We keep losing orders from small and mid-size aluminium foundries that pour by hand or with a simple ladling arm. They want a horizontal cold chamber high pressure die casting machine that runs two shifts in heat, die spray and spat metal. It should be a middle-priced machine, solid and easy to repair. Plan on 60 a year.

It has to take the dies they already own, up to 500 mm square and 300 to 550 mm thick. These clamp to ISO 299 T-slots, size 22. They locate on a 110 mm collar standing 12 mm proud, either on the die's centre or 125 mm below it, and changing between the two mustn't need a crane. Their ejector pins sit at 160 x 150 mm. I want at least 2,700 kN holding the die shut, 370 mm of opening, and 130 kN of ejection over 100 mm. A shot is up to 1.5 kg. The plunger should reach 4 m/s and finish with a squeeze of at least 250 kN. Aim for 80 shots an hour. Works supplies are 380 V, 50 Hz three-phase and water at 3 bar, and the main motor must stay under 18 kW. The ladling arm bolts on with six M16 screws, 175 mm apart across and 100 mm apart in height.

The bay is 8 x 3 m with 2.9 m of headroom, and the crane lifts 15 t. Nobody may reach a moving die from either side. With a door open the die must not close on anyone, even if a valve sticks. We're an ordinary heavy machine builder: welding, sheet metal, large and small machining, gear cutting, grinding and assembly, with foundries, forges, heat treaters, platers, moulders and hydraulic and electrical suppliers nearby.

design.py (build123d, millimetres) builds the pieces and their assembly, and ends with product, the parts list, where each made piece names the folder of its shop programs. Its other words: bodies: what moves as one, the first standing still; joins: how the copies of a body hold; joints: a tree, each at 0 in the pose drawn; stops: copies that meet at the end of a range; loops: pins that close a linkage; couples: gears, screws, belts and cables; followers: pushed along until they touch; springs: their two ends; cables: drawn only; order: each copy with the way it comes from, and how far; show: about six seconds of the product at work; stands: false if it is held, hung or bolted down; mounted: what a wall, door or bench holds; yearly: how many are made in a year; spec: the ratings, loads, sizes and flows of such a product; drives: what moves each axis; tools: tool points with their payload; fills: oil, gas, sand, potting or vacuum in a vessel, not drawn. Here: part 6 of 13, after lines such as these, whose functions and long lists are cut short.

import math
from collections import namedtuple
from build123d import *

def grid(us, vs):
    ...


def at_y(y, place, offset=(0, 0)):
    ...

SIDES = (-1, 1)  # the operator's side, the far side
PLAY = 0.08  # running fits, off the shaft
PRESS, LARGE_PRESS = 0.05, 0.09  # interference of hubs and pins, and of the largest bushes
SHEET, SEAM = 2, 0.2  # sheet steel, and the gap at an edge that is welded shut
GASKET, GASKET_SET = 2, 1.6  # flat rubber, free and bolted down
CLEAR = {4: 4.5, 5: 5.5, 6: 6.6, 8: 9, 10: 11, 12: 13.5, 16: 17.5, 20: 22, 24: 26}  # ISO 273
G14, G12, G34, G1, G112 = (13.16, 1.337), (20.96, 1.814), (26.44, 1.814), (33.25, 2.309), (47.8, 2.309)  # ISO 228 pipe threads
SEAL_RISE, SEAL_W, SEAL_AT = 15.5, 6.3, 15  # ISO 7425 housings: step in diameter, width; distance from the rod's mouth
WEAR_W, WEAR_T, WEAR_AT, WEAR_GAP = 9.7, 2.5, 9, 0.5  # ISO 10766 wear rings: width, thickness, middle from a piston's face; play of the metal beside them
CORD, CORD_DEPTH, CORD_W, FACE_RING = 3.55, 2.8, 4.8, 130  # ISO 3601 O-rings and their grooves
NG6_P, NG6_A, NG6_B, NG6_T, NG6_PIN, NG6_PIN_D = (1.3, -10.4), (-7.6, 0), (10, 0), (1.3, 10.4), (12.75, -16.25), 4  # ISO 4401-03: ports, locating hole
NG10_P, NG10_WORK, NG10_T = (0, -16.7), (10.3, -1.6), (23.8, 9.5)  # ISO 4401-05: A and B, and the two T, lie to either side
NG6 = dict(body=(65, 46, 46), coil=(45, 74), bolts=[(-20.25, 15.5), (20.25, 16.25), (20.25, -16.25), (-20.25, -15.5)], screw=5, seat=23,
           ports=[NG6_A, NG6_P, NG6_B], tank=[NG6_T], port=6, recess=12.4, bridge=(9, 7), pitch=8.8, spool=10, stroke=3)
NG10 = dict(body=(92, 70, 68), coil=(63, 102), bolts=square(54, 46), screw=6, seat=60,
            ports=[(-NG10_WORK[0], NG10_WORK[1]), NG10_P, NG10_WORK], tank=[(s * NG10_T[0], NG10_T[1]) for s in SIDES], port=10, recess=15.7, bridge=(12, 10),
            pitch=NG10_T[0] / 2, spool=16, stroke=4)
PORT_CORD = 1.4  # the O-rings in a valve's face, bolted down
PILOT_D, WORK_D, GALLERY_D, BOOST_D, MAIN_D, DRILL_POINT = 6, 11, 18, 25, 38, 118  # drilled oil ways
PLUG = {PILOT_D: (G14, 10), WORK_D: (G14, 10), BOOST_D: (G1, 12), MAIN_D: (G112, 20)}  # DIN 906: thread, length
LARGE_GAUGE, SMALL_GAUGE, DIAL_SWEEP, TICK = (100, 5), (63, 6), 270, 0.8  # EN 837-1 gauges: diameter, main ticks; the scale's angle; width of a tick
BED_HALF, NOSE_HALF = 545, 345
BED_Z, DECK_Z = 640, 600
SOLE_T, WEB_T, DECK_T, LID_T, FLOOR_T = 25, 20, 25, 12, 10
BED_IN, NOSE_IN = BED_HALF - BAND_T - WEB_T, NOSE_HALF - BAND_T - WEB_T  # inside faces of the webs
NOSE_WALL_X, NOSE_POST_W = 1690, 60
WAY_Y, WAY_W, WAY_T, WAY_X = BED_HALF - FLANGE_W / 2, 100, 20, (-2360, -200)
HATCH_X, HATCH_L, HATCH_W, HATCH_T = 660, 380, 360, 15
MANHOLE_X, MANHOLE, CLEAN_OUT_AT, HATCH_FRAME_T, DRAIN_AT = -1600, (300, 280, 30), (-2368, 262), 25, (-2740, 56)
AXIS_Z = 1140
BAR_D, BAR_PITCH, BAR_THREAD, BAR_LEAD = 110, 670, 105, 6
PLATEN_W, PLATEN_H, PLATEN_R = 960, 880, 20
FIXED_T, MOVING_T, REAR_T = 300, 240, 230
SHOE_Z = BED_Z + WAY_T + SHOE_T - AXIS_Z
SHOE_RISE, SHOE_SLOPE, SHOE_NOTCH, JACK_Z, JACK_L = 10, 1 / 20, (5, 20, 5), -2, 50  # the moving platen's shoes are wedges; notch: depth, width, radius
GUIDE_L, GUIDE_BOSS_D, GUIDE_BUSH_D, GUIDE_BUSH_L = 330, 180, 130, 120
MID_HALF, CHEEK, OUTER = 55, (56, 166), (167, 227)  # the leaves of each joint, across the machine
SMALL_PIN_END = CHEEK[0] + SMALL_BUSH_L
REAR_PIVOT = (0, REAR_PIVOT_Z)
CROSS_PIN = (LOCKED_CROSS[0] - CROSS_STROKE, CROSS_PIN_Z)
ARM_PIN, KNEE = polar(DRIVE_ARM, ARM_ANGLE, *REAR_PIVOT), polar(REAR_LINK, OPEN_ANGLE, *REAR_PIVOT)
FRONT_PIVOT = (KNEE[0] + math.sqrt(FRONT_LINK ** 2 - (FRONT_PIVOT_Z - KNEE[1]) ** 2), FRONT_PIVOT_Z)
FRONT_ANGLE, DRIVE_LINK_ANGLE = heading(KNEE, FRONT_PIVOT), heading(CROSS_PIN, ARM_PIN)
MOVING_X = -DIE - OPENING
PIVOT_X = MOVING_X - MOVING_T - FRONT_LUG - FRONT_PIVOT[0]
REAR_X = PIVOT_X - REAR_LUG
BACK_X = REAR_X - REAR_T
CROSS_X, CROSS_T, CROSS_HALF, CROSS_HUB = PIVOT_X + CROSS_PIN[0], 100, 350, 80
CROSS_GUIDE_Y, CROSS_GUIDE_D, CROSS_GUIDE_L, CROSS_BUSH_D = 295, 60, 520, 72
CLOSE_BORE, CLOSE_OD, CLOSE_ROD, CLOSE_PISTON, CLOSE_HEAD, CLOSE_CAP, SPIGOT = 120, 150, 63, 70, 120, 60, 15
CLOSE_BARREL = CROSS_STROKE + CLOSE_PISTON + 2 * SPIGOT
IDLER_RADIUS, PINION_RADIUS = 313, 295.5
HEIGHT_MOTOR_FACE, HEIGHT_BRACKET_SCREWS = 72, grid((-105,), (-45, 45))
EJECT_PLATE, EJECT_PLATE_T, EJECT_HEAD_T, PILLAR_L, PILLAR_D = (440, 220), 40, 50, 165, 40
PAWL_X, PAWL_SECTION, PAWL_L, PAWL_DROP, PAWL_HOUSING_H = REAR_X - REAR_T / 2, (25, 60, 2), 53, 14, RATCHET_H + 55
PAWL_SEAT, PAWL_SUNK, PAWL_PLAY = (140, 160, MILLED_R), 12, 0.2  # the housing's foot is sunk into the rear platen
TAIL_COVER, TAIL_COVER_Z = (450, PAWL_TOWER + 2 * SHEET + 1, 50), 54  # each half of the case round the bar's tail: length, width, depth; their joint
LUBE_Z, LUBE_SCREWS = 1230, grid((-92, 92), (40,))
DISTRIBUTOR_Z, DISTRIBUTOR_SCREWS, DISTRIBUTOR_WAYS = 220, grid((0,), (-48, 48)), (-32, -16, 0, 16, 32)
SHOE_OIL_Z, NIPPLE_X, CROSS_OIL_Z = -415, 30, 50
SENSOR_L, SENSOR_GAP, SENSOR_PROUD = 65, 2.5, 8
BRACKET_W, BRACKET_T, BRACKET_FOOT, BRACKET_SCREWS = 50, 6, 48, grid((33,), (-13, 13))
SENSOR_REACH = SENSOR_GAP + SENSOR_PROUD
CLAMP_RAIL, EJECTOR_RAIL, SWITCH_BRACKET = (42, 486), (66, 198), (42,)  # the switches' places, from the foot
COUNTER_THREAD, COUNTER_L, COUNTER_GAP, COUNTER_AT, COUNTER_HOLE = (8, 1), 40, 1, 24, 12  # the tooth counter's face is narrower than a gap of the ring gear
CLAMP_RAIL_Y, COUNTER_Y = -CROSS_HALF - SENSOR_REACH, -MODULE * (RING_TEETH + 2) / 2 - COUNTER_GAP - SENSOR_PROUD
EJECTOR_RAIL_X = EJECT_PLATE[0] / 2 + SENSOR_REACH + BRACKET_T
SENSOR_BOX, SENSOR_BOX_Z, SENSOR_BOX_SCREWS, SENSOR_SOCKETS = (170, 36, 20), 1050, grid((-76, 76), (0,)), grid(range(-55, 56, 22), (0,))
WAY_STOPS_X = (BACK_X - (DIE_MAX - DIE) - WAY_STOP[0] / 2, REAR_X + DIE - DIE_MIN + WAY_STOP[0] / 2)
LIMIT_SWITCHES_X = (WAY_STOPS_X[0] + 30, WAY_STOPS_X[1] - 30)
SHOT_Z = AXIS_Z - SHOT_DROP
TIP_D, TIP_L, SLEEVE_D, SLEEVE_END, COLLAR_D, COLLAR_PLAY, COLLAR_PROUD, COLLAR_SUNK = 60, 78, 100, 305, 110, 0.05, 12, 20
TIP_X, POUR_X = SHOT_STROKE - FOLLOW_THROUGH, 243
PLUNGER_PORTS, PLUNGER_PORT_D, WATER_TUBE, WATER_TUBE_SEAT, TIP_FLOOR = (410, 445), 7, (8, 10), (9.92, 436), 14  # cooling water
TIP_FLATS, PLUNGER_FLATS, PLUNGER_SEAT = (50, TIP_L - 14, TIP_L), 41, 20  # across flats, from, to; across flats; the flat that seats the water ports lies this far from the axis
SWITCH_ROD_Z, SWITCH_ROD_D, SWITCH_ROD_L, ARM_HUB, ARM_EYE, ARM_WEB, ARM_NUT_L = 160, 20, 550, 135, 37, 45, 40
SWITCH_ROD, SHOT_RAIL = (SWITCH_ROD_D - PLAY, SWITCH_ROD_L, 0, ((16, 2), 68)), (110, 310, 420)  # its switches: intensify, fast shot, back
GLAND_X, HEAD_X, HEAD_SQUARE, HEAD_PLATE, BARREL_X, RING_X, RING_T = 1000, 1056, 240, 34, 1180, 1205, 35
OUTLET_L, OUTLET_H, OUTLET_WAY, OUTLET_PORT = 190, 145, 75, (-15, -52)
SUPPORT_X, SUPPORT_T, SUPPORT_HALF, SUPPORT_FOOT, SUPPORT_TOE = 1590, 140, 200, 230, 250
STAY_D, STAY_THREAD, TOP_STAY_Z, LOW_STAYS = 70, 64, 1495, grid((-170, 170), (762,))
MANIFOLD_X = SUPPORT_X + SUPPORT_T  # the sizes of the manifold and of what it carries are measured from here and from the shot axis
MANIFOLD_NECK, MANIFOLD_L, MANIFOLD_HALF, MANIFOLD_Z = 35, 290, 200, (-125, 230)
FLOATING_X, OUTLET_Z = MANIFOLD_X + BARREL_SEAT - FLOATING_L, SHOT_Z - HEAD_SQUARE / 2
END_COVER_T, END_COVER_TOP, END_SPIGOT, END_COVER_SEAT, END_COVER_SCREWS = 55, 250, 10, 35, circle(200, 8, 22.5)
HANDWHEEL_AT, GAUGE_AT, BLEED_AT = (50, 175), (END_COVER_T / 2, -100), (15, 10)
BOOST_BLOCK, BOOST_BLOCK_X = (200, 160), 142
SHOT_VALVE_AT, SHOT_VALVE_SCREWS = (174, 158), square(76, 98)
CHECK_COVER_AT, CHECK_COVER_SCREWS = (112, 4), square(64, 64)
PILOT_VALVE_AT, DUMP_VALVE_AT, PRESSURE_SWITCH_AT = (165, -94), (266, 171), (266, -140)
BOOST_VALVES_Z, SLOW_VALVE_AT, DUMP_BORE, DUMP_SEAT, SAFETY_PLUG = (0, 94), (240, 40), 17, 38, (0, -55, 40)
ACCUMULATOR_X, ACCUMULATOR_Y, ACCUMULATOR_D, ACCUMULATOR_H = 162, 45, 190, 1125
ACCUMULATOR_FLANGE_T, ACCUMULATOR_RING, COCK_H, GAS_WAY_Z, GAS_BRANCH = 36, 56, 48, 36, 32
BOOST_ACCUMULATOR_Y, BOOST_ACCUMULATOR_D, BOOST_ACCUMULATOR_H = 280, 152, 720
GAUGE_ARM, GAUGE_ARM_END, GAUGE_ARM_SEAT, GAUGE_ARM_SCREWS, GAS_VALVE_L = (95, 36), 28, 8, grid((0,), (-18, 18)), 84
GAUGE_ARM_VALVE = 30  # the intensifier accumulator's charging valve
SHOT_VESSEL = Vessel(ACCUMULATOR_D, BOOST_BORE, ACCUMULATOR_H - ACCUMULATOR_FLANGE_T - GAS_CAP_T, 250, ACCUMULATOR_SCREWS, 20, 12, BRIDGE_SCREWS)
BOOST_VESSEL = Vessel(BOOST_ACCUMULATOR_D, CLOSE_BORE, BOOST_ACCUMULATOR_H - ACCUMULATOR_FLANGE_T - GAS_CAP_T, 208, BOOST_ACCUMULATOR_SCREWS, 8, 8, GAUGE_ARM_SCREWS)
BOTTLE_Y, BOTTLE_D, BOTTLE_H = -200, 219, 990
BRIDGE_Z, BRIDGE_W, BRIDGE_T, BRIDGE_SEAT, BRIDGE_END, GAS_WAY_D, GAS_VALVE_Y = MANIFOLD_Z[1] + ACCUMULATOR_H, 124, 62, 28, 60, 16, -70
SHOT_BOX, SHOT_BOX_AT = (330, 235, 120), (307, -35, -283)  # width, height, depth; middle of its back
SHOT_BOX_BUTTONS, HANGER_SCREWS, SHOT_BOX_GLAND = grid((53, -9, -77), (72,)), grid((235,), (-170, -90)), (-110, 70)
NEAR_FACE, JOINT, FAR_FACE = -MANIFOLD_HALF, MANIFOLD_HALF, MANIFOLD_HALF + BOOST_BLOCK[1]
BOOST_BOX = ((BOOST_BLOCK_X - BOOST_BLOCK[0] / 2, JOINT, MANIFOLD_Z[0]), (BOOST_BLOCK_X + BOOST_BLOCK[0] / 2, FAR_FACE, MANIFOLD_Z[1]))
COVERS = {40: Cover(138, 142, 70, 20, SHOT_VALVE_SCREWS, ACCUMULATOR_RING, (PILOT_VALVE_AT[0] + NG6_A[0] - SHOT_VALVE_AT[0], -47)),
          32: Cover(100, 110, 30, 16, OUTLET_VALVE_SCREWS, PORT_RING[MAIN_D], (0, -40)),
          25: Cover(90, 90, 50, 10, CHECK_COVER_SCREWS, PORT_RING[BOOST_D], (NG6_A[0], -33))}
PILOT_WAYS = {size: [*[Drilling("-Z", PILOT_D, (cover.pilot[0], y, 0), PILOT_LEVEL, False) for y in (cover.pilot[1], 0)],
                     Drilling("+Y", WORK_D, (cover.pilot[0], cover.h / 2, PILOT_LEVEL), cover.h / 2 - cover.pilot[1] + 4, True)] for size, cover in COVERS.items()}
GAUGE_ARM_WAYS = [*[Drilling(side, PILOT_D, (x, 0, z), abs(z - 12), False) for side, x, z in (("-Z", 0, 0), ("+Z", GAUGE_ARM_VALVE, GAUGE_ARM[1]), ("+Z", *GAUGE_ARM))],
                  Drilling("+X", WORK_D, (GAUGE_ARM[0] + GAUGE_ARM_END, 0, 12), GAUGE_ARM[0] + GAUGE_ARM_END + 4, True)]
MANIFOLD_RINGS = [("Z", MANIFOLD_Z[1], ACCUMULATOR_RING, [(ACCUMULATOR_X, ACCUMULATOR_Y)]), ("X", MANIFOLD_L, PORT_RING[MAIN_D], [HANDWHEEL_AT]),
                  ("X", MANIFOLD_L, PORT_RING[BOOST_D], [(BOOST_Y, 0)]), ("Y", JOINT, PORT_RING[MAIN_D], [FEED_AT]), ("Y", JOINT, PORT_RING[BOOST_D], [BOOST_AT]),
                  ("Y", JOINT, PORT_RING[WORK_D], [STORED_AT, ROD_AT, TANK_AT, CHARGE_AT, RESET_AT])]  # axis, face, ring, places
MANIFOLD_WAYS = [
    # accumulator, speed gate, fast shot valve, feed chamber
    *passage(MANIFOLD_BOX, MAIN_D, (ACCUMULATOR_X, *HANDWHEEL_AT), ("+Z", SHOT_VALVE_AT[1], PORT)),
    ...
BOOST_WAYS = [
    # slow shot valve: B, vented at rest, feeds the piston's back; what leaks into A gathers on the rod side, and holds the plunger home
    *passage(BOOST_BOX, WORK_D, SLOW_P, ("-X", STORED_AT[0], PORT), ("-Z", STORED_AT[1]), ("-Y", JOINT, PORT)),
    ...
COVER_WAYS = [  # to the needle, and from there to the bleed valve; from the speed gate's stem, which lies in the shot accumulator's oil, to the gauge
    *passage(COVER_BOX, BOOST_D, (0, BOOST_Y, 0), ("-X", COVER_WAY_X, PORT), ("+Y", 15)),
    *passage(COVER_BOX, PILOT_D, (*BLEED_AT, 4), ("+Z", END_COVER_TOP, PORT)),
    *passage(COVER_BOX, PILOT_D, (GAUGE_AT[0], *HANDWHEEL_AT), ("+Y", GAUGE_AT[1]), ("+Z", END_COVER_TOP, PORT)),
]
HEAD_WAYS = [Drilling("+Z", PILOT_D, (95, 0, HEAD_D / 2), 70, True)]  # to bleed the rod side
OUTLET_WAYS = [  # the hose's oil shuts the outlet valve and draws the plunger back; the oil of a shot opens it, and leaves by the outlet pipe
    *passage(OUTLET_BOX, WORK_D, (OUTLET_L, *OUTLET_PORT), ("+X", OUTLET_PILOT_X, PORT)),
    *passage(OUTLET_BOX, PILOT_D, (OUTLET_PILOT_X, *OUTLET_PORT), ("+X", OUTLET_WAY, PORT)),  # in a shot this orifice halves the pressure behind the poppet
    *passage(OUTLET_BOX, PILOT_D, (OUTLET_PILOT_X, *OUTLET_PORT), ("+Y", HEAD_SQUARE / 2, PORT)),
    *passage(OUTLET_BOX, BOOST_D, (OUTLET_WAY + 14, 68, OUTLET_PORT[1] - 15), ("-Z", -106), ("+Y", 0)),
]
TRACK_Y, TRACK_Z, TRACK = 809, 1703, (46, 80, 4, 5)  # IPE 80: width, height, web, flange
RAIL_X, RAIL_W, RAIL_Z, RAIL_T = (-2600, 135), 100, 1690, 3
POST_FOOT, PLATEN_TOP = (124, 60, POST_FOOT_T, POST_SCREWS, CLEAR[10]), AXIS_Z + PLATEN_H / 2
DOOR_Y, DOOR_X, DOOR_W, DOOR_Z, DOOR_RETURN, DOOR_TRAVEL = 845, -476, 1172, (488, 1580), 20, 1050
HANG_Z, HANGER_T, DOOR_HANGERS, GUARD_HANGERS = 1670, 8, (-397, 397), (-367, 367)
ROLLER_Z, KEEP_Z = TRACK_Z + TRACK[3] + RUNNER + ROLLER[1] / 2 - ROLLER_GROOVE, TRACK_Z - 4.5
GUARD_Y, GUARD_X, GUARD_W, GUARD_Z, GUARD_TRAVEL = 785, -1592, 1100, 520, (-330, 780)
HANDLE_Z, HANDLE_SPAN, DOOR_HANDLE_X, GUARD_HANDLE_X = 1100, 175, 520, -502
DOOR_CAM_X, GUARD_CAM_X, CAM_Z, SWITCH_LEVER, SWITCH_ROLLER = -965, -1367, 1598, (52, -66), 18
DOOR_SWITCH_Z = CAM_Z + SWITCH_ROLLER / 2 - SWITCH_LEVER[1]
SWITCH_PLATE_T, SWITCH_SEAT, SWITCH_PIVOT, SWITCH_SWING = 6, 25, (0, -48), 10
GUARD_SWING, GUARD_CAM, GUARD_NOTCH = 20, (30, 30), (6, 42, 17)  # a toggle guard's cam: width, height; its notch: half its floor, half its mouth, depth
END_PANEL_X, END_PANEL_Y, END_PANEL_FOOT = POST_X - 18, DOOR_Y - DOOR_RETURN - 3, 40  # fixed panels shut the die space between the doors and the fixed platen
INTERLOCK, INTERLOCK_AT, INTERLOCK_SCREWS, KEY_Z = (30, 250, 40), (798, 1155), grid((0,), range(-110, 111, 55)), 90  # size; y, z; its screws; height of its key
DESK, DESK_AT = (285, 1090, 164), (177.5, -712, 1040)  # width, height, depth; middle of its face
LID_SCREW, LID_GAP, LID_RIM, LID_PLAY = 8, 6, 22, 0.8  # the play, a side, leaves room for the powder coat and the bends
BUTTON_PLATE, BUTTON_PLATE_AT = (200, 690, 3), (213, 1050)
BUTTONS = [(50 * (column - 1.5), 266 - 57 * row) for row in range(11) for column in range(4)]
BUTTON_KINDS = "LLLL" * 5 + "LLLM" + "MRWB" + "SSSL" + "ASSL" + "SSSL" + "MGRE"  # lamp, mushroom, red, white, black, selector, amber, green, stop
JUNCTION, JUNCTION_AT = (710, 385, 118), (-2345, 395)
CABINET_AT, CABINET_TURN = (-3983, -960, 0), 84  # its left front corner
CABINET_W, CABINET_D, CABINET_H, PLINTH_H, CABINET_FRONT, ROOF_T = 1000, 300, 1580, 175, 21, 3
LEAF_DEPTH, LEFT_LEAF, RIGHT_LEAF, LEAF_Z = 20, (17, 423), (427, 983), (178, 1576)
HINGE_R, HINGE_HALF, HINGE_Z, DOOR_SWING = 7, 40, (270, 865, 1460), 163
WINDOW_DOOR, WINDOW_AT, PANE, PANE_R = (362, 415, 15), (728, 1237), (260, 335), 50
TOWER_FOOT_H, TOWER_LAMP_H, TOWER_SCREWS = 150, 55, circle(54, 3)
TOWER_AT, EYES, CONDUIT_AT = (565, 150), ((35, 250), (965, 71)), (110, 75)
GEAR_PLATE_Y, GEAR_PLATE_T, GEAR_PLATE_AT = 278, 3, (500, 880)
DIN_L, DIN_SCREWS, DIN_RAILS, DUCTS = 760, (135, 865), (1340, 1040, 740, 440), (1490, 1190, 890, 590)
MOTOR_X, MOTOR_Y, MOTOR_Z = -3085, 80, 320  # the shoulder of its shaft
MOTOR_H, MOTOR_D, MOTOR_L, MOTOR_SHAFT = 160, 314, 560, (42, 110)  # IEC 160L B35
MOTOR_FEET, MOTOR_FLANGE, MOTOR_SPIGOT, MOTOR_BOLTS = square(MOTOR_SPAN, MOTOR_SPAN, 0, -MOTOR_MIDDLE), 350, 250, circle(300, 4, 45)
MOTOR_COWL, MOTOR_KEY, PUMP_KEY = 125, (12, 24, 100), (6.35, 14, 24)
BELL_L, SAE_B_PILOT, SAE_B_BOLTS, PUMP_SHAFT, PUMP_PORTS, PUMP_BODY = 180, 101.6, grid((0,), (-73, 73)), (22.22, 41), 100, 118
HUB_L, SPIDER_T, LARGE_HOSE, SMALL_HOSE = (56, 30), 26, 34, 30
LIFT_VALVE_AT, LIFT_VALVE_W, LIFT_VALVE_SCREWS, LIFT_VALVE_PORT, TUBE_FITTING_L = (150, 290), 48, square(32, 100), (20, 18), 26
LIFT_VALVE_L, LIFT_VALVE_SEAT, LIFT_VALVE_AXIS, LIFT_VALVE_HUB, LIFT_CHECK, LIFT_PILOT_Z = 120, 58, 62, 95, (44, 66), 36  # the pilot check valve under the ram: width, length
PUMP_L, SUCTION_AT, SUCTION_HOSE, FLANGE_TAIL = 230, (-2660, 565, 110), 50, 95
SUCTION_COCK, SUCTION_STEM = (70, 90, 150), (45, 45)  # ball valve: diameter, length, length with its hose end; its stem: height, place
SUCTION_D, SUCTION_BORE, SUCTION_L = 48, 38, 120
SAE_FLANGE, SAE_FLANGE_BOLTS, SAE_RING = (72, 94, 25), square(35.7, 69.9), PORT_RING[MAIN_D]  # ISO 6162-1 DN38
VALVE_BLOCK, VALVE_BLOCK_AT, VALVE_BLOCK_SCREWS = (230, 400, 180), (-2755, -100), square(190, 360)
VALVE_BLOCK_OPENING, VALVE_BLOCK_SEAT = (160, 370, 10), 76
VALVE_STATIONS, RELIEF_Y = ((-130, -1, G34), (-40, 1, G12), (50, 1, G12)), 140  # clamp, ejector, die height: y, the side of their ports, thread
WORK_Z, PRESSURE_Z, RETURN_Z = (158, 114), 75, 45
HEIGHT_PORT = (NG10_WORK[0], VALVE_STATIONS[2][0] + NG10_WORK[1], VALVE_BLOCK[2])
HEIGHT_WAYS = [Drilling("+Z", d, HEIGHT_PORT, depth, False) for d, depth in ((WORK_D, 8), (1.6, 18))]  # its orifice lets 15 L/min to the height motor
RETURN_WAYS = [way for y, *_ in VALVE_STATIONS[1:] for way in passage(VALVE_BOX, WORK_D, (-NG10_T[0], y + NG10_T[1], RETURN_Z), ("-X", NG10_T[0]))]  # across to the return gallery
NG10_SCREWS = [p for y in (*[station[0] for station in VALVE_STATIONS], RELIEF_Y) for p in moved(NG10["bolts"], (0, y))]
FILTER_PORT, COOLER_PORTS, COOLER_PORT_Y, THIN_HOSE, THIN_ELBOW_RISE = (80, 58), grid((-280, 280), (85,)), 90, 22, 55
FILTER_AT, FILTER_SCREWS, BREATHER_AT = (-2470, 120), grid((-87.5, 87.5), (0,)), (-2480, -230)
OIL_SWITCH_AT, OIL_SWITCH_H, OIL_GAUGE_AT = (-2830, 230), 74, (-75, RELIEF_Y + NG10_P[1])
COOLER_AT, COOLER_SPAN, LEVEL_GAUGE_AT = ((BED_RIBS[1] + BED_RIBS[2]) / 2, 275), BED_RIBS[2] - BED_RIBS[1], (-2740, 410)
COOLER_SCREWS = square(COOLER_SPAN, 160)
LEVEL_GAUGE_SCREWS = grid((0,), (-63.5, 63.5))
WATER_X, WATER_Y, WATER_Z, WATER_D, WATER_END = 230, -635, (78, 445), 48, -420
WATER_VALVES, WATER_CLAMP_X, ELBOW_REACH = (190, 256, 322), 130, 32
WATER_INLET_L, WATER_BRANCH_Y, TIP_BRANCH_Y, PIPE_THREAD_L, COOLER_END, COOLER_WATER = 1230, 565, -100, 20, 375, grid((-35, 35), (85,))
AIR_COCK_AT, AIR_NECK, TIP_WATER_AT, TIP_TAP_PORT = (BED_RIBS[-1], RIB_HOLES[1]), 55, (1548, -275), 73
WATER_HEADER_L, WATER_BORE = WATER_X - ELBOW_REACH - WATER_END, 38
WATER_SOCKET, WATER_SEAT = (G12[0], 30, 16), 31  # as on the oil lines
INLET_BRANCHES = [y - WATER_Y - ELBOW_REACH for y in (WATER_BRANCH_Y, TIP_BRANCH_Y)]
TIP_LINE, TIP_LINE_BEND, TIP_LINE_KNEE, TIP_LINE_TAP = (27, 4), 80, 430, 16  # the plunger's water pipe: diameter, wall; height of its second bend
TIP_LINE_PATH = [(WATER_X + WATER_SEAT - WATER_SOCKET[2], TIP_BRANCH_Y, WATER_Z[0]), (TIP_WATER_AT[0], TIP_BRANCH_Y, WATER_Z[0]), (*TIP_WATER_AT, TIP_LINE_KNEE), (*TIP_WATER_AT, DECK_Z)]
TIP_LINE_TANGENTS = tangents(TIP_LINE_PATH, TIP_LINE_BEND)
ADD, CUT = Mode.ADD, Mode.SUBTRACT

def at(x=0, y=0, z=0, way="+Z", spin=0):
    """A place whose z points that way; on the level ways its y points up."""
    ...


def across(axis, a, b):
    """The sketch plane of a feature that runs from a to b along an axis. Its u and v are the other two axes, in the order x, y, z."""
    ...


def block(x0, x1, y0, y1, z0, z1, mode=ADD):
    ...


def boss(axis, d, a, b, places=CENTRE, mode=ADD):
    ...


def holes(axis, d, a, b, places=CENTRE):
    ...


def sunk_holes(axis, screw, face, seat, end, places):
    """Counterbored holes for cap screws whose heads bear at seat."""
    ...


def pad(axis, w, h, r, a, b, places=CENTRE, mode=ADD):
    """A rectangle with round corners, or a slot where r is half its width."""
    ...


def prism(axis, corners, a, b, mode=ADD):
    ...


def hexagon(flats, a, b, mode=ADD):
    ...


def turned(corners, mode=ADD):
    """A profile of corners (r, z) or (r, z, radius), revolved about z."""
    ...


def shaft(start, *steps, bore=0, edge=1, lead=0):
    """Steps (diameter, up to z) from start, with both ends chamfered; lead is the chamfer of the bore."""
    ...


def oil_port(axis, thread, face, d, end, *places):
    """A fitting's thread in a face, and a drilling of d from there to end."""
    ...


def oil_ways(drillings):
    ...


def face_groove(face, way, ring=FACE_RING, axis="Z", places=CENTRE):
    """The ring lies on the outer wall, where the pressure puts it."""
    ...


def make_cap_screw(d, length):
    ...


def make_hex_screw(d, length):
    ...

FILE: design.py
def make_suction_flange():
    w, h, t = SAE_FLANGE
    with BuildPart() as flange:
        pad("Z", w, h, 14, 0, t)
        shaft(1, (SUCTION_D, t + 15), (SUCTION_HOSE + 5, FLANGE_TAIL))
        holes("Z", SUCTION_BORE, 0, FLANGE_TAIL)
        holes("Z", CLEAR[12], 0, t, SAE_FLANGE_BOLTS)
        face_groove(0, 1, SAE_RING + 2 * (CORD_W - CORD))  # suction draws the ring to the inner wall
    return flange.part


def make_suction_cock():
    (d, length, tail), (high, middle) = SUCTION_COCK, SUCTION_STEM
    with BuildPart() as valve:
        shaft(20, (d, length - 20), (SUCTION_D, length + 5), (SUCTION_HOSE + 5, tail), edge=2)
        for z in (0, length - 20):
            hexagon(55, z, z + 20)
        boss("X", 24, 0, high, [(0, middle)])  # its stem lies under this cap, so that nobody shuts it by mistake
        holes("Z", SUCTION_BORE, 0, tail)
        holes("Z", G112[0], 0, PIPE_THREAD_L + 4)
    return valve.part


def make_strainer():
    with BuildPart() as strainer:
        hexagon(60, 0, 25)
        shaft(25, (100, 200), edge=3)
        holes("Z", G112[0], 0, 30)
        holes("Z", 96, 30, 195)
        with PolarLocations(49, 12):
            with Locations((0, 0, 112)):
                Box(6, 16, 140, mode=CUT)  # windows of the mesh
    return strainer.part


def make_lift_valve():
    """Pressure and tank lie at its sides. The port below raises the ram; the second port at the side opens the ram's check valve, to lower it."""
    half, end = LIFT_VALVE_W / 2, LIFT_VALVE_L / 2
    with BuildPart() as valve:
        pad("Z", LIFT_VALVE_W, LIFT_VALVE_L, 4, 0, 86)
        boss("Y", 34, end, LIFT_VALVE_HUB, [(0, LIFT_VALVE_AXIS)])
        holes("Y", 8, LIFT_VALVE_HUB - 9, LIFT_VALVE_HUB, [(0, LIFT_VALVE_AXIS)])
        sunk_holes("Z", 6, 86, LIFT_VALVE_SEAT, 0, LIFT_VALVE_SCREWS)
        holes("X", G14[0], half - 14, half, [LIFT_VALVE_PORT])
        holes("X", G14[0], -half, 14 - half, [LIFT_VALVE_PORT, (LIFT_VALVE_PORT[0], LIFT_VALVE_AXIS)])
        holes("Y", G14[0], -end, 14 - end, [(0, LIFT_VALVE_AXIS)])
    return valve.part


def make_lift_check_valve():
    w, length = LIFT_CHECK
    with BuildPart() as valve:
        shaft(-12, (G12[0], 0), (28, 10), edge=0.5)
        pad("Z", w, w, 4, 8, length)
        holes("Z", PILOT_D, -12, length)
        holes("Z", G14[0], length - 14, length)
        holes("Y", G14[0], -w / 2, 14 - w / 2, [(0, LIFT_PILOT_Z)])
    return valve.part


def make_jaw_coupling():
    """The motor's hub ends on z = 0; the spider and the pump's hub follow."""
    with BuildPart() as coupling:
        shaft(-HUB_L[0], (95, 0), (92, SPIDER_T), (95, SPIDER_T + HUB_L[1]))
        holes("Z", 46, 0, SPIDER_T)
        for d, key, ends in ((MOTOR_SHAFT[0], MOTOR_KEY, (-HUB_L[0], 0)), (PUMP_SHAFT[0], PUMP_KEY, (SPIDER_T, SPIDER_T + HUB_L[1]))):
            holes("Z", d - PRESS, *ends)
            block(-key[0] / 2, key[0] / 2, 0, key[1] + 0.3, *ends, CUT)
    return coupling.part


def make_bell_housing():
    with BuildPart() as bell:  # IEC 160 B5 to SAE B
        r = MOTOR_SPIGOT / 2
        turned([(r, 0), (MOTOR_FLANGE / 2, 0), (MOTOR_FLANGE / 2, 24), (r + 6, 24), (100, BELL_L), (SAE_B_PILOT / 2, BELL_L), (SAE_B_PILOT / 2, BELL_L - 20),
                (92, BELL_L - 20), (r - 4, 24), (r - 4, 6), (r, 6)])
        holes("Z", 16, 0, 24, MOTOR_BOLTS)
        holes("Z", 12, BELL_L - 20, BELL_L, SAE_B_BOLTS)
    return bell.part


def make_pump():
    """SAE B flange on z = 0, the body toward +z, suction in its end. Above 85 bar the valve on top lets the smaller stage run idle."""
    half = PUMP_BODY / 2
    with BuildPart() as pump:
        shaft(-9.5, (SAE_B_PILOT - 0.05, 0), (98, 40))
        prism("Z", [(0, -112, 18), (68, 0, 54), (0, 112, 18), (-68, 0, 54)], 0, 14)
        pad("Z", PUMP_BODY, PUMP_BODY, 18, 35, PUMP_L)
        pad("Y", 70, 110, 6, half, half + 55, [(0, 150)])
        boss("X", 24, 35, 70, [(half + 30, 150)])
        holes("Z", 14.3, 0, 14, SAE_B_BOLTS)
        holes("Z", PUMP_SHAFT[0] + 0.1, -9.5, 24)
        holes("Z", SUCTION_BORE, PUMP_PORTS - GALLERY_D, PUMP_L)
        holes("Z", 12, PUMP_L - 32, PUMP_L, SAE_FLANGE_BOLTS)
        holes("X", G34[0], half - 20, half, [(0, PUMP_PORTS)])
        holes("X", GALLERY_D, 0, half, [(0, PUMP_PORTS)])  # the way through its vanes
    return pump.part


def make_valve_block():
    """A pressure gallery feeds four valves and the shot end. All four, the relief valve too, return their oil through the cooler and the filter."""
    length, width, height = VALVE_BLOCK
    inlet = (RELIEF_Y + NG10_P[1], PRESSURE_Z)
    with BuildPart() as manifold:
        pad("Z", length, width, 0, 0, height)
        holes("Z", 16, height - 36, height, [(-80, 5)])  # for a lifting eye
        sunk_holes("Z", 12, height, VALVE_BLOCK_SEAT, 0, VALVE_BLOCK_SCREWS)
        holes("Z", 6, height - 16, height, NG10_SCREWS)
        oil_port("X", G34, -length / 2, GALLERY_D, 0, inlet)
        oil_port("Z", G14, height, WORK_D, PRESSURE_Z, OIL_GAUGE_AT)
        oil_port("Y", G12, -width / 2, GALLERY_D, inlet[0] + 12, (0, PRESSURE_Z))
        oil_port("Z", G1, 0, GALLERY_D - 2, PRESSURE_Z, (0, 0))
        oil_port("Y", G34, width / 2, GALLERY_D, VALVE_STATIONS[0][0], (NG10_T[0], RETURN_Z))
        for y, side, thread in (*VALVE_STATIONS, (RELIEF_Y, -1, None)):
            holes("Z", WORK_D, PRESSURE_Z, height, [(0, y + NG10_P[1])])
            holes("Z", WORK_D, RETURN_Z - 6, height, [(-side * NG10_T[0], y + NG10_T[1])])
            for x, z in zip((side * NG10_WORK[0], -side * NG10_WORK[0]), WORK_Z if thread else ()):
                if (x, y + NG10_WORK[1], height) != HEIGHT_PORT:
                    holes("Z", WORK_D, z - 8, height, [(x, y + NG10_WORK[1])])
                oil_port("X", thread, side * length / 2, WORK_D - 1, x - 2 * side, (y + NG10_WORK[1], z))
        oil_ways(HEIGHT_WAYS + RETURN_WAYS)
    return manifold.part


def make_return_filter():
    with BuildPart() as housing:
        shaft(-245, (124, 0), (142, 80), (110, 96), edge=4)
        pad("Z", 200, 40, 20, 0, 12)
        boss("Y", 40, 0, FILTER_PORT[0], [(0, FILTER_PORT[1])])
        holes("Z", 10.5, 0, 12, FILTER_SCREWS)
        holes("Z", 40, -245, 72)
        oil_port("Y", G34, FILTER_PORT[0], GALLERY_D, 0, (0, FILTER_PORT[1]))
    return housing.part


def make_oil_switch():
    """A float on its stem stops the pump when the oil is low, and a thermostat in the tip when it is hot."""
    with BuildPart() as switch:
        shaft(-330, (12, -250), (28, -205), (12, -12), (G1[0], 0), (30, 40), edge=0.5)
        hexagon(41, 0, 14)
        pad("Z", 28, 28, 3, 40, OIL_SWITCH_H)  # ISO 4400 plug
    return switch.part


def make_breather():
    with BuildPart() as breather:
        shaft(-12, (G1[0], 0), (44, 25), (80, 70), edge=2)
    return breather.part


def make_level_gauge():
    with BuildPart() as gauge:
        pad("Z", 40, 165, 12, 0, 22)
        pad("Z", 16, 90, 8, 19, 22, mode=CUT)
        pad("Z", 7, TICK, 0, 22 - TICK / 2, 22, grid((13,), range(-35, 36, 10)), CUT)  # ticks
        holes("Z", CLEAR[12], 0, 22, LEVEL_GAUGE_SCREWS)
        holes("Y", 8, *[v for _, v in LEVEL_GAUGE_SCREWS], [(0, 12)])  # sight tube
        for z in (PORT_CORD / 2, 22 - PORT_CORD / 2):  # O-rings against the tank and under the bolts' heads
            holes("Z", 17, z - PORT_CORD / 2, z + PORT_CORD / 2, LEVEL_GAUGE_SCREWS)
            with Locations(*[(u, v, z) for u, v in LEVEL_GAUGE_SCREWS]):
                Torus(8.5 - 0.4 * PORT_CORD, 0.49 * PORT_CORD)
    return gauge.part


def make_banjo_bolt():
    solid = make_hex_screw(12, 40)
    with BuildPart() as bolt:
        add(solid)
        holes("Z", 6, -40, -6)
        holes("Y", 4, -6, 6, [(0, -10)])
    return bolt.part


def make_cooler():
    """Shell and tubes, along x, on two feet at z = 0."""
    with BuildPart() as cooler:
        boss("X", 130, -320, 320, [(0, 85)])
        for s in SIDES:
            boss("X", 160, s * 320, s * COOLER_END, [(0, 85)])
            pad("Z", 40, 200, 4, 0, 8, [(s * COOLER_SPAN / 2, 0)])
            pad("Z", 40, 70, 0, 0, 40, [(s * COOLER_SPAN / 2, 0)])
        boss("Y", 46, 0, COOLER_PORT_Y, COOLER_PORTS)
        holes("X", 120, -310, 310, [(0, 85)])
        oil_port("Y", G34, COOLER_PORT_Y, GALLERY_D, 0, *COOLER_PORTS)
        oil_port("X", G12, -COOLER_END, 15, -330, *COOLER_WATER)
        holes("Z", CLEAR[10], 0, 8, COOLER_SCREWS)
    return cooler.part


def make_water_pipe(length, branches=()):
    with BuildPart() as pipe:
        boss("Z", WATER_D, 0, length)
        holes("Z", WATER_BORE, 0, length)
        if branches:
            holes("X", WATER_SOCKET[1], -WATER_D, 0, grid((0,), branches))
    return pipe.part


def make_water_inlet():
    """It crosses the bed; the works' water comes in at its G1 1/2 thread on the far side. Two branches feed the cooler and the plunger."""
    with BuildPart() as pipe:
        shaft(0, (WATER_D, WATER_INLET_L - PIPE_THREAD_L - 5), (G112[0], WATER_INLET_L), bore=WATER_BORE)
        holes("X", WATER_SOCKET[1], 0, WATER_D, [(0, INLET_BRANCHES[0])])
        holes("X", TIP_LINE[0], -WATER_D, 0, [(0, INLET_BRANCHES[1])])
    return pipe.part


def make_tip_water_line():
    """One length of pipe, welded into the water inlet and into the deck, so that no joint is screwed inside the base. The plunger's water valve stands in its G1/2 thread."""
    d, wall = TIP_LINE
    with BuildPart() as line:
        with BuildLine():
            for a, b in zip(TIP_LINE_TANGENTS[::2], TIP_LINE_TANGENTS[1::2]):
                Line(a, b)
            for a, corner, b in zip(TIP_LINE_TANGENTS[1::2], TIP_LINE_PATH[1:], TIP_LINE_TANGENTS[2::2]):
                TangentArc(a, b, tangent=Vector(corner) - a)
        with BuildSketch(Plane(TIP_LINE_PATH[0], z_dir=(1, 0, 0))):
            Circle(d / 2)
            Circle(d / 2 - wall, mode=CUT)
        sweep()
        holes("Z", G12[0], DECK_Z - TIP_LINE_TAP, DECK_Z, [TIP_WATER_AT])
    return line.part


def make_water_elbow():
    """Its sockets look along +x and +z."""
    with BuildPart() as elbow:
        Sphere(WATER_D / 2 + 6)
        for axis in "XZ":
            boss(axis, WATER_D + 10, 0, ELBOW_REACH + 18)
        for axis in "XZ":
            holes(axis, WATER_D, ELBOW_REACH, ELBOW_REACH + 18)
            holes(axis, WATER_D - 12, -10, ELBOW_REACH)
    return elbow.part


def make_water_cap():
    with BuildPart() as cap:
        shaft(-18, (WATER_D + 10, 6), edge=2)
        holes("Z", WATER_D, -18, 0)
    return cap.part

def make_pipe_clamp():
    with BuildPart() as clamp:
        boss("X", WATER_D + 24, -6, 6)
        block(-6, 6, 0, -WATER_Y - BED_IN - WEB_T, -36, -14)
        holes("X", WATER_D, -6, 6)
    return clamp.part


def make_ball_valve(thread, neck=0):
    with BuildPart() as valve:
        shaft(-8, (thread, 4), (22, neck + 60), (12, neck + 80), bore=8, edge=0.5)
        pad("Z", 30, 30, 6, neck + 14, neck + 50)
        holes("Z", 8, 0, neck + 60)
        holes("X", 8, 6, 15, [(0, neck + 32)])
    return valve.part


def make_tip_water_valve():
    with BuildPart() as valve:
        shaft(-12, (G12[0], 0), (28, 50))
        hexagon(32, 0, 16)
        pad("Z", 75, 50, 3, 48, 98)
        holes("Z", 10, -12, TIP_TAP_PORT + 6)
        oil_port("Y", G14, 25, 8, 0, (0, TIP_TAP_PORT))
    return valve.part


def make_valve_lever(w, length):
    with BuildPart() as lever:
        shaft(-8.8, (8 - PLAY, 0.2), (12, 9), edge=0.5)
        pad("Z", w, length, w / 2, 8, 16, [(0, w / 2 - length / 2)])
    return lever.part


# ================================================================ places
HALVES = (0, 180)  # the upper and the lower half of the toggle
INWARD, OUTWARD = {-1: "+Y", 1: "-Y"}, {-1: "-Y", 1: "+Y"}
CABINET = Pos(*CABINET_AT) * Rot(0, 0, CABINET_TURN)
EJECT_X = MOVING_X - MOVING_T - PILLAR_L
CAP_X = BACK_X - CLOSE_HEAD - CLOSE_BARREL
HINGE_Y = CABINET_FRONT - HINGE_R
HINGES_X = (LEFT_LEAF[0] - HINGE_R, RIGHT_LEAF[1] + HINGE_R)
WINDOW_HINGE_X, WINDOW_HINGE_Z = WINDOW_AT[0] + WINDOW_DOOR[0] / 2 + HINGE_R, (WINDOW_AT[1] - 140, WINDOW_AT[1] + 140)
HINGES = [*[(x, HINGE_Y, z, spin) for x, spin in zip(HINGES_X, (0, 180)) for z in HINGE_Z], *[(WINDOW_HINGE_X, -HINGE_R, z, 180) for z in WINDOW_HINGE_Z]]
HANGERS = [*[at(DOOR_X + x, s * (DOOR_Y - SHEET), HANG_Z, INWARD[s]) for s in SIDES for x in DOOR_HANGERS],
           *[at(GUARD_X + x, s * (GUARD_Y - SHEET - HANGER_T), HANG_Z, OUTWARD[s]) for s in SIDES for x in GUARD_HANGERS]]
AXLES = [hanger * Pos(0, ROLLER_Z - HANG_Z, HANGER_T) for hanger in HANGERS]
DOOR_HANDLES = [at(DOOR_X + DOOR_HANDLE_X, s * DOOR_Y, HANDLE_Z, OUTWARD[s]) for s in SIDES]
GUARD_HANDLES = [at(GUARD_X + GUARD_HANDLE_X, s * GUARD_Y, HANDLE_Z, OUTWARD[s]) for s in SIDES]
SWITCH_PLATES = [at(cam + out * s * SWITCH_LEVER[0], s * (TRACK_Y + out * RAIL_W / 2), DOOR_SWITCH_Z, OUTWARD[out * s])
                 for cam, out in ((DOOR_CAM_X, 1), (GUARD_CAM_X, -1)) for s in SIDES]
DOOR_SWITCHES = [plate * Pos(0, 0, SWITCH_PLATE_T) for plate in SWITCH_PLATES]
SWITCH_LEVERS = [*DOOR_SWITCHES[:2], *[switch * at(*SWITCH_PIVOT, spin=-GUARD_SWING) * Pos(*SWITCH_PIVOT).inverse() for switch in DOOR_SWITCHES[2:]]]
INTERLOCKS = [at(END_PANEL_X, s * INTERLOCK_AT[0], INTERLOCK_AT[1], "-X") for s in SIDES]
INTERLOCK_KEYS = [at(END_PANEL_X - INTERLOCK[2], s * (DOOR_Y - SHEET), INTERLOCK_AT[1] + KEY_Z, INWARD[s], 90 - 90 * s) for s in SIDES]
TANK_OPENINGS = [at(MANHOLE_X, 0, DECK_Z), at(CLEAN_OUT_AT[0], BED_IN + WEB_T + HATCH_FRAME_T, CLEAN_OUT_AT[1], "+Y")]
HATCHES = [at(HATCH_X, 0, DECK_Z), *[opening * Pos(0, 0, GASKET_SET) for opening in TANK_OPENINGS]]
PANEL = at(BUTTON_PLATE_AT[0], DESK_AT[1] - BUTTON_PLATE[2], BUTTON_PLATE_AT[1], "-Y")
JUNCTION_BACK = at(JUNCTION_AT[0], -BED_HALF, JUNCTION_AT[1], "-Y")
SHOT_BOX_BACK = Pos(MANIFOLD_X, 0, SHOT_Z) * at(*SHOT_BOX_AT, "+X")
SHOT_BOX_DEVICES = [SHOT_BOX_BACK * at(-SHOT_BOX[0] / 2, y, z, "-X") for y, z in SHOT_BOX_BUTTONS]
MOTOR = at(MOTOR_X, MOTOR_Y, MOTOR_Z, "+Y")
PUMP = MOTOR * Pos(0, 0, BELL_L)
SUCTION, TANK_OUTLET = PUMP * Pos(0, 0, PUMP_L), at(*SUCTION_AT, "-Y")
SUCTION_VALVE = at(*SUCTION_AT, "+Y", 90) * Pos(0, 0, 2 - PIPE_THREAD_L)
VALVES = at(*VALVE_BLOCK_AT, DECK_Z + GASKET_SET)
SPOOL_VALVES, RELIEF_VALVE = [VALVES * Pos(0, y, VALVE_BLOCK[2]) for y, *_ in VALVE_STATIONS], VALVES * Pos(0, RELIEF_Y, VALVE_BLOCK[2])
FILTER, OIL_SWITCH = at(*FILTER_AT, DECK_Z), at(*OIL_SWITCH_AT, DECK_Z)
COOLER = at(COOLER_AT[0], BED_HALF, COOLER_AT[1], "+Y")
LEVEL_GAUGE = at(LEVEL_GAUGE_AT[0], BED_IN + WEB_T, LEVEL_GAUGE_AT[1], "+Y")
HEIGHT_BRACKET = at(BACK_X, PINION_RADIUS, AXIS_Z, "-X")
HEIGHT_MOTOR = HEIGHT_BRACKET * Pos(0, 0, HEIGHT_MOTOR_FACE)
EJECTOR = at(EJECT_X, 0, AXIS_Z, "-X")
PAWL = at(PAWL_X, 0, PLATEN_TOP)
TAIL = PAWL * Pos(-PAWL_SEAT[0] / 2, 0, TAIL_COVER_Z)
LUBE_PUMP = at(PAWL_X, -PLATEN_W / 2, LUBE_Z, "-Y")
TOWER = CABINET * at(*TOWER_AT, CABINET_H)
TOWER_LAMPS = [TOWER * Pos(0, 0, TOWER_FOOT_H + k * TOWER_LAMP_H) for k in range(3)]
WINDOW = CABINET * at(WINDOW_AT[0], -WINDOW_DOOR[2], WINDOW_AT[1], "+Y")
GEAR_PLATE = CABINET * at(0, GEAR_PLATE_Y, 0, "-Y")
SHOES = [at(x, s * WAY_Y, AXIS_Z + SHOE_Z) for x in (MOVING_X - MOVING_T / 2, REAR_X - REAR_T / 2) for s in SIDES]
JACK_PLATES = [shoe * at(s * MOVING_T / 2, way=way) for s, way in zip(SIDES, ("-X", "+X")) for shoe in SHOES[:2]]
JACKS = [plate * Pos(0, JACK_Z) for plate in JACK_PLATES]
LIFT_VALVE = at(NOSE_WALL_X + WEB_T, *LIFT_VALVE_AT, "+X")
TIP_TAP = at(*TIP_WATER_AT, DECK_Z)


def copies(piece, places):
    return [place * piece for place in places]


def shared_screws(d, length):
    return copies(make_cap_screw(d, length), [place for places in SHARED_SCREWS[d, length].values() for place in places])


def on(place, points, z=0):
    return [place * Pos(u, v, z) for u, v in points]


def along(places, z):
    return [place * Pos(0, 0, z) for place in places]


def clamp_axis(x, way="+X"):
    return at(x, 0, AXIS_Z, way)


def shot_axis(x, way="+X"):
    return at(x, 0, SHOT_Z, way)


def behind(radius, angle, depth):
    """On the back of the rear platen, with x pointing away from the machine's axis."""
    return clamp_axis(BACK_X, "-X") * Rot(0, 0, angle) * Pos(radius, 0, depth)


def toggle(half, point, angle=0):
    return Pos(PIVOT_X, 0, AXIS_Z) * Rot(half, 0, 0) * Pos(point[0], 0, point[1]) * Rot(0, -angle, 0)


def toggle_bushes(point):
    return [toggle(half, point) * at(0, s * CHEEK[0], 0, OUTWARD[s]) for half in HALVES for s in SIDES]


def manifold(x, y, z, way="+Z", spin=0):
    return at(MANIFOLD_X + x, y, SHOT_Z + z, way, spin)


def manifold_side(place):
    return manifold(place[0], -MANIFOLD_HALF, place[1], "-Y")


def plugs(thread, drilled=None):
    """Of one block, or of all."""
    return [place * at(*way.mouth, way.side) for name, (place, ways) in DRILLED.items() for way in ways if way.plugged and PLUG[way.d][0] == thread and drilled in (None, name)]


def manifold_rings(size):
    return [manifold(0, 0, 0) * across(axis, face - CORD_DEPTH / 2, face - CORD_DEPTH / 2).location * Pos(u, v)
            for axis, face, ring, places in MANIFOLD_RINGS if ring == size for u, v in places]


def piston_at(body):
    return PISTONS[body][1]


def piston_seals(bore):
    return [face * Pos(0, 0, (length - SEAL_W) / 2) for d, face, length in PISTONS.values() if d == bore]


def wear_rings(bore):
    return [face * Pos(0, 0, middle - WEAR_W / 2) for d, face, length in PISTONS.values() if d == bore for middle in (WEAR_AT, length - WEAR_AT)]


def cartridges(*sizes):
    return [place for size, place, _ in CARTRIDGES.values() if size in sizes]


def cover_screws(size):
    cover = COVERS[size]
    return [screw for place in cartridges(size) for screw in on(place, cover.screws, cover.t - cover.screw - 2)]


def cabinet_front(place, y=0):
    return CABINET * at(place[0], y, place[1], "-Y")


def hinge_half(x, y, z, spin):
    """The top hinge of each door is upside down, so that the door can't be lifted off."""
    return CABINET * at(x, y, z, spin=spin) * Rot(180 * (z == HINGE_Z[-1]), 0, 0)


def din(rail, first, count=1, pitch=0):
    return [cabinet_front((first + k * pitch, DIN_RAILS[rail]), GEAR_PLATE_Y - GEAR_PLATE_T) for k in range(count)]


def buttons(kind):
    return on(PANEL, [place for place, letter in zip(BUTTONS, BUTTON_KINDS) if letter == kind])


def lid(back, size):
    return back * Pos(0, 0, size[2] + LID_GAP) * Rot(0, 180, 0)


def lid_screws(back, size):
    return [back * at(x * size[0] / 4, s * (size[1] / 2 + LID_PLAY + SHEET), size[2] - LID_SCREW, OUTWARD[s]) for s in SIDES for x in SIDES]


TOGGLE_PINS = [toggle(half, point, angle) * at(way="-Y", spin=spin)
               for point, angle, spin in ((REAR_PIVOT, 0, 0), (KNEE, FRONT_ANGLE, -90), (FRONT_PIVOT, FRONT_ANGLE, 90)) for half in HALVES]
SMALL_PINS = [toggle(half, point, DRIVE_LINK_ANGLE) for point in (CROSS_PIN, ARM_PIN) for half in HALVES]
WAY_STOPS = [at(x, s * WAY_Y, BED_Z + WAY_T) for x in WAY_STOPS_X for s in SIDES]
DISTRIBUTORS = [at(x, s * PLATEN_W / 2, AXIS_Z + s * DISTRIBUTOR_Z, OUTWARD[s], 90 - 90 * s * toward) for x, toward in ((PAWL_X, 1), (MOVING_X - MOVING_T / 2, -1)) for s in SIDES]
PIN_FITTINGS = [*[pin * at(0, 0, -OUTER[1], "-Z") for pin in TOGGLE_PINS], *[pin * at(0, SMALL_PIN_END, 0, "+Y") for pin in SMALL_PINS]]
CROSS_FITTINGS = [at(CROSS_X, s * CROSS_GUIDE_Y, AXIS_Z + s * CROSS_OIL_Z, way) for s, way in zip(SIDES, ("-Z", "+Z"))]
SHOE_FITTINGS = [at(x, s * PLATEN_W / 2, AXIS_Z + SHOE_OIL_Z, OUTWARD[s]) for x in (PAWL_X, MOVING_X - MOVING_T / 2) for s in SIDES]
GUIDE_FITTINGS, NIPPLES = ([at(x, s * PLATEN_W / 2, AXIS_Z + up * BAR_PITCH / 2, OUTWARD[s]) for s, up in grid(SIDES, SIDES)] for x in (MOVING_X - GUIDE_L / 2, BACK_X + NIPPLE_X))
LUBE_FITTINGS = PIN_FITTINGS + CROSS_FITTINGS + SHOE_FITTINGS + GUIDE_FITTINGS
BRACKETS = [at(REAR_X, CLAMP_RAIL_Y, AXIS_Z, "+X", 180), EJECTOR * at(EJECTOR_RAIL_X, 0, EJECT_HEAD_T + BRACKET_T, "-Z", 180), at(BACK_X, COUNTER_Y, AXIS_Z, "-X"),
            *[at(x, PLATEN_W / 2 + SENSOR_REACH, BED_Z, spin=90) for x in LIMIT_SWITCHES_X], at(HEAD_X + HEAD_PLATE, SWITCH_ROD_D / 2 + SENSOR_REACH, SHOT_Z + SWITCH_ROD_Z, "+X")]
SENSORS = [*[BRACKETS[0] * at(-SENSOR_PROUD, 0, z, "+X") for z in CLAMP_RAIL], *[BRACKETS[1] * at(BRACKET_T + SENSOR_PROUD, 0, z, "-X") for z in EJECTOR_RAIL],
           *[bracket * at(-SENSOR_PROUD, 0, *SWITCH_BRACKET, "+X") for bracket in BRACKETS[3:5]],
           *[BRACKETS[5] * at(-SENSOR_PROUD, 0, z, "+X") for z in SHOT_RAIL]]  # clamp open, locked; ejector back, out; largest, least die; plunger
COUNTER = BRACKETS[2] * at(-SENSOR_PROUD, 0, COUNTER_AT, "+X")
SENSOR_TAILS = [*[(sensor, SENSOR_L) for sensor in SENSORS[:4]], (COUNTER, COUNTER_L)]  # of those that are wired to the sensor box
SENSOR_BOX_BACK = at(PAWL_X, -PLATEN_W / 2, SENSOR_BOX_Z, "-Y")
WATER_HOSE_ENDS = [at(WATER_X - WATER_SEAT, WATER_BRANCH_Y, WATER_Z[0], "-X"), *[COOLER * at(-COOLER_END, *port, "-X") for port in COOLER_WATER]]
PLUNGER_UNIONS = [*[shot_axis(TIP_X + TIP_L) * at(PLUNGER_SEAT, 0, z, "+X") for z in PLUNGER_PORTS], TIP_TAP * at(0, 25, TIP_TAP_PORT, "+Y")]
STAY_ENDS = ((FIXED_T, "+X"), (SUPPORT_X, "-X"))
TOP_FLANGES = [at(x, 0, TOP_STAY_Z, way) for x, way in STAY_ENDS]
LOW_FLANGES = [at(x, y, z, way) for y, z in LOW_STAYS for x, way in STAY_ENDS]
ACCUMULATOR = manifold(ACCUMULATOR_X, ACCUMULATOR_Y, MANIFOLD_Z[1])
BOOST_ACCUMULATOR = manifold(BOOST_BLOCK_X, BOOST_ACCUMULATOR_Y, MANIFOLD_Z[1])
BOOST_VALVES = [manifold(BOOST_BLOCK_X, FAR_FACE, z, "+Y", 180) for z in BOOST_VALVES_Z]
PILOT_VALVES = [manifold_side(PILOT_VALVE_AT), BOOST_VALVES[1]]
SLOW_VALVE, OUTLET_BLOCK = manifold(BOOST_BOX[0][0], *SLOW_VALVE_AT, "-X", -90), at(HEAD_X, 0, OUTLET_Z)
SPOOLS = {name: valve * at(0, 0, NG10["body"][2] / 2, "+X")
          for name, valve in zip(("clamp valve", "ejector valve", "height valve", "slow shot valve"), (*SPOOL_VALVES, SLOW_VALVE))}
PILOT_SPOOLS = {name: valve * at(NG6_P[0] - NG6["stroke"], 0, NG6["body"][2] / 2, "+X") for name, valve in zip(("fast shot pilot", "intensifier pilot"), PILOT_VALVES)}
CARTRIDGES = {"fast shot valve": (40, manifold_side(SHOT_VALVE_AT), 1), "check valve": (25, manifold_side(CHECK_COVER_AT), 1), "intensifier valve": (25, BOOST_VALVES[0], 2),
              "outlet valve": (32, OUTLET_BLOCK * at(OUTLET_WAY, HEAD_SQUARE / 2, OUTLET_PORT[1], "+Y", -90), 1)}  # size, place, number among those of its size
SAFETY_VALVE, GAUGE_ARM_FOOT = manifold(*at_y(JOINT, DUMP_VALVE_AT), "+Y"), BOOST_ACCUMULATOR * Pos(0, 0, BOOST_ACCUMULATOR_H)
SHOT_VESSEL_ENDS, BOOST_VESSEL_ENDS = ([foot * Pos(0, 0, ACCUMULATOR_FLANGE_T), foot * at(0, 0, ACCUMULATOR_FLANGE_T + vessel.length, "-Z")]
                                       for foot, vessel in ((ACCUMULATOR, SHOT_VESSEL), (BOOST_ACCUMULATOR, BOOST_VESSEL)))
DRILLED = {"shot manifold": (manifold(0, 0, 0), MANIFOLD_WAYS), "intensifier manifold": (manifold(0, 0, 0), BOOST_WAYS), "end cover": (manifold(MANIFOLD_L, 0, 0), COVER_WAYS),
           "outlet block": (OUTLET_BLOCK, OUTLET_WAYS), "shot head": (at(HEAD_X, 0, SHOT_Z), HEAD_WAYS), "gauge arm": (GAUGE_ARM_FOOT, GAUGE_ARM_WAYS),
           **{name: (place, PILOT_WAYS[size]) for name, (size, place, _) in CARTRIDGES.items()}, "valve block": (VALVES, RETURN_WAYS)}
BRIDGE = manifold(ACCUMULATOR_X, 0, BRIDGE_Z)
BRIDGE_PLUG = BRIDGE * at(0, BOTTLE_Y - BRIDGE_END, GAS_WAY_Z, "-Y")
CHARGING_VALVE = BRIDGE * at(BRIDGE_W / 2, GAS_VALVE_Y, GAS_WAY_Z, "+X")
BOOST_CHARGING_VALVE = GAUGE_ARM_FOOT * at(GAUGE_ARM_VALVE, 0, GAUGE_ARM[1], spin=-90)
BOTTLE_VALVE = BRIDGE * at(0, BOTTLE_Y, -BOTTLE_H, "-Z", 90)
COCKS = [manifold(MANIFOLD_L + GAUGE_AT[0], GAUGE_AT[1], END_COVER_TOP), BOOST_ACCUMULATOR * Pos(GAUGE_ARM[0], 0, BOOST_ACCUMULATOR_H + GAUGE_ARM[1]),
         VALVES * at(*OIL_GAUGE_AT, VALVE_BLOCK[2], spin=180)]
SPEED_VALVE, BOOST_THROTTLE = (manifold(MANIFOLD_L + END_COVER_T, y, z, "+X") for y, z in (HANDWHEEL_AT, (0, 0)))
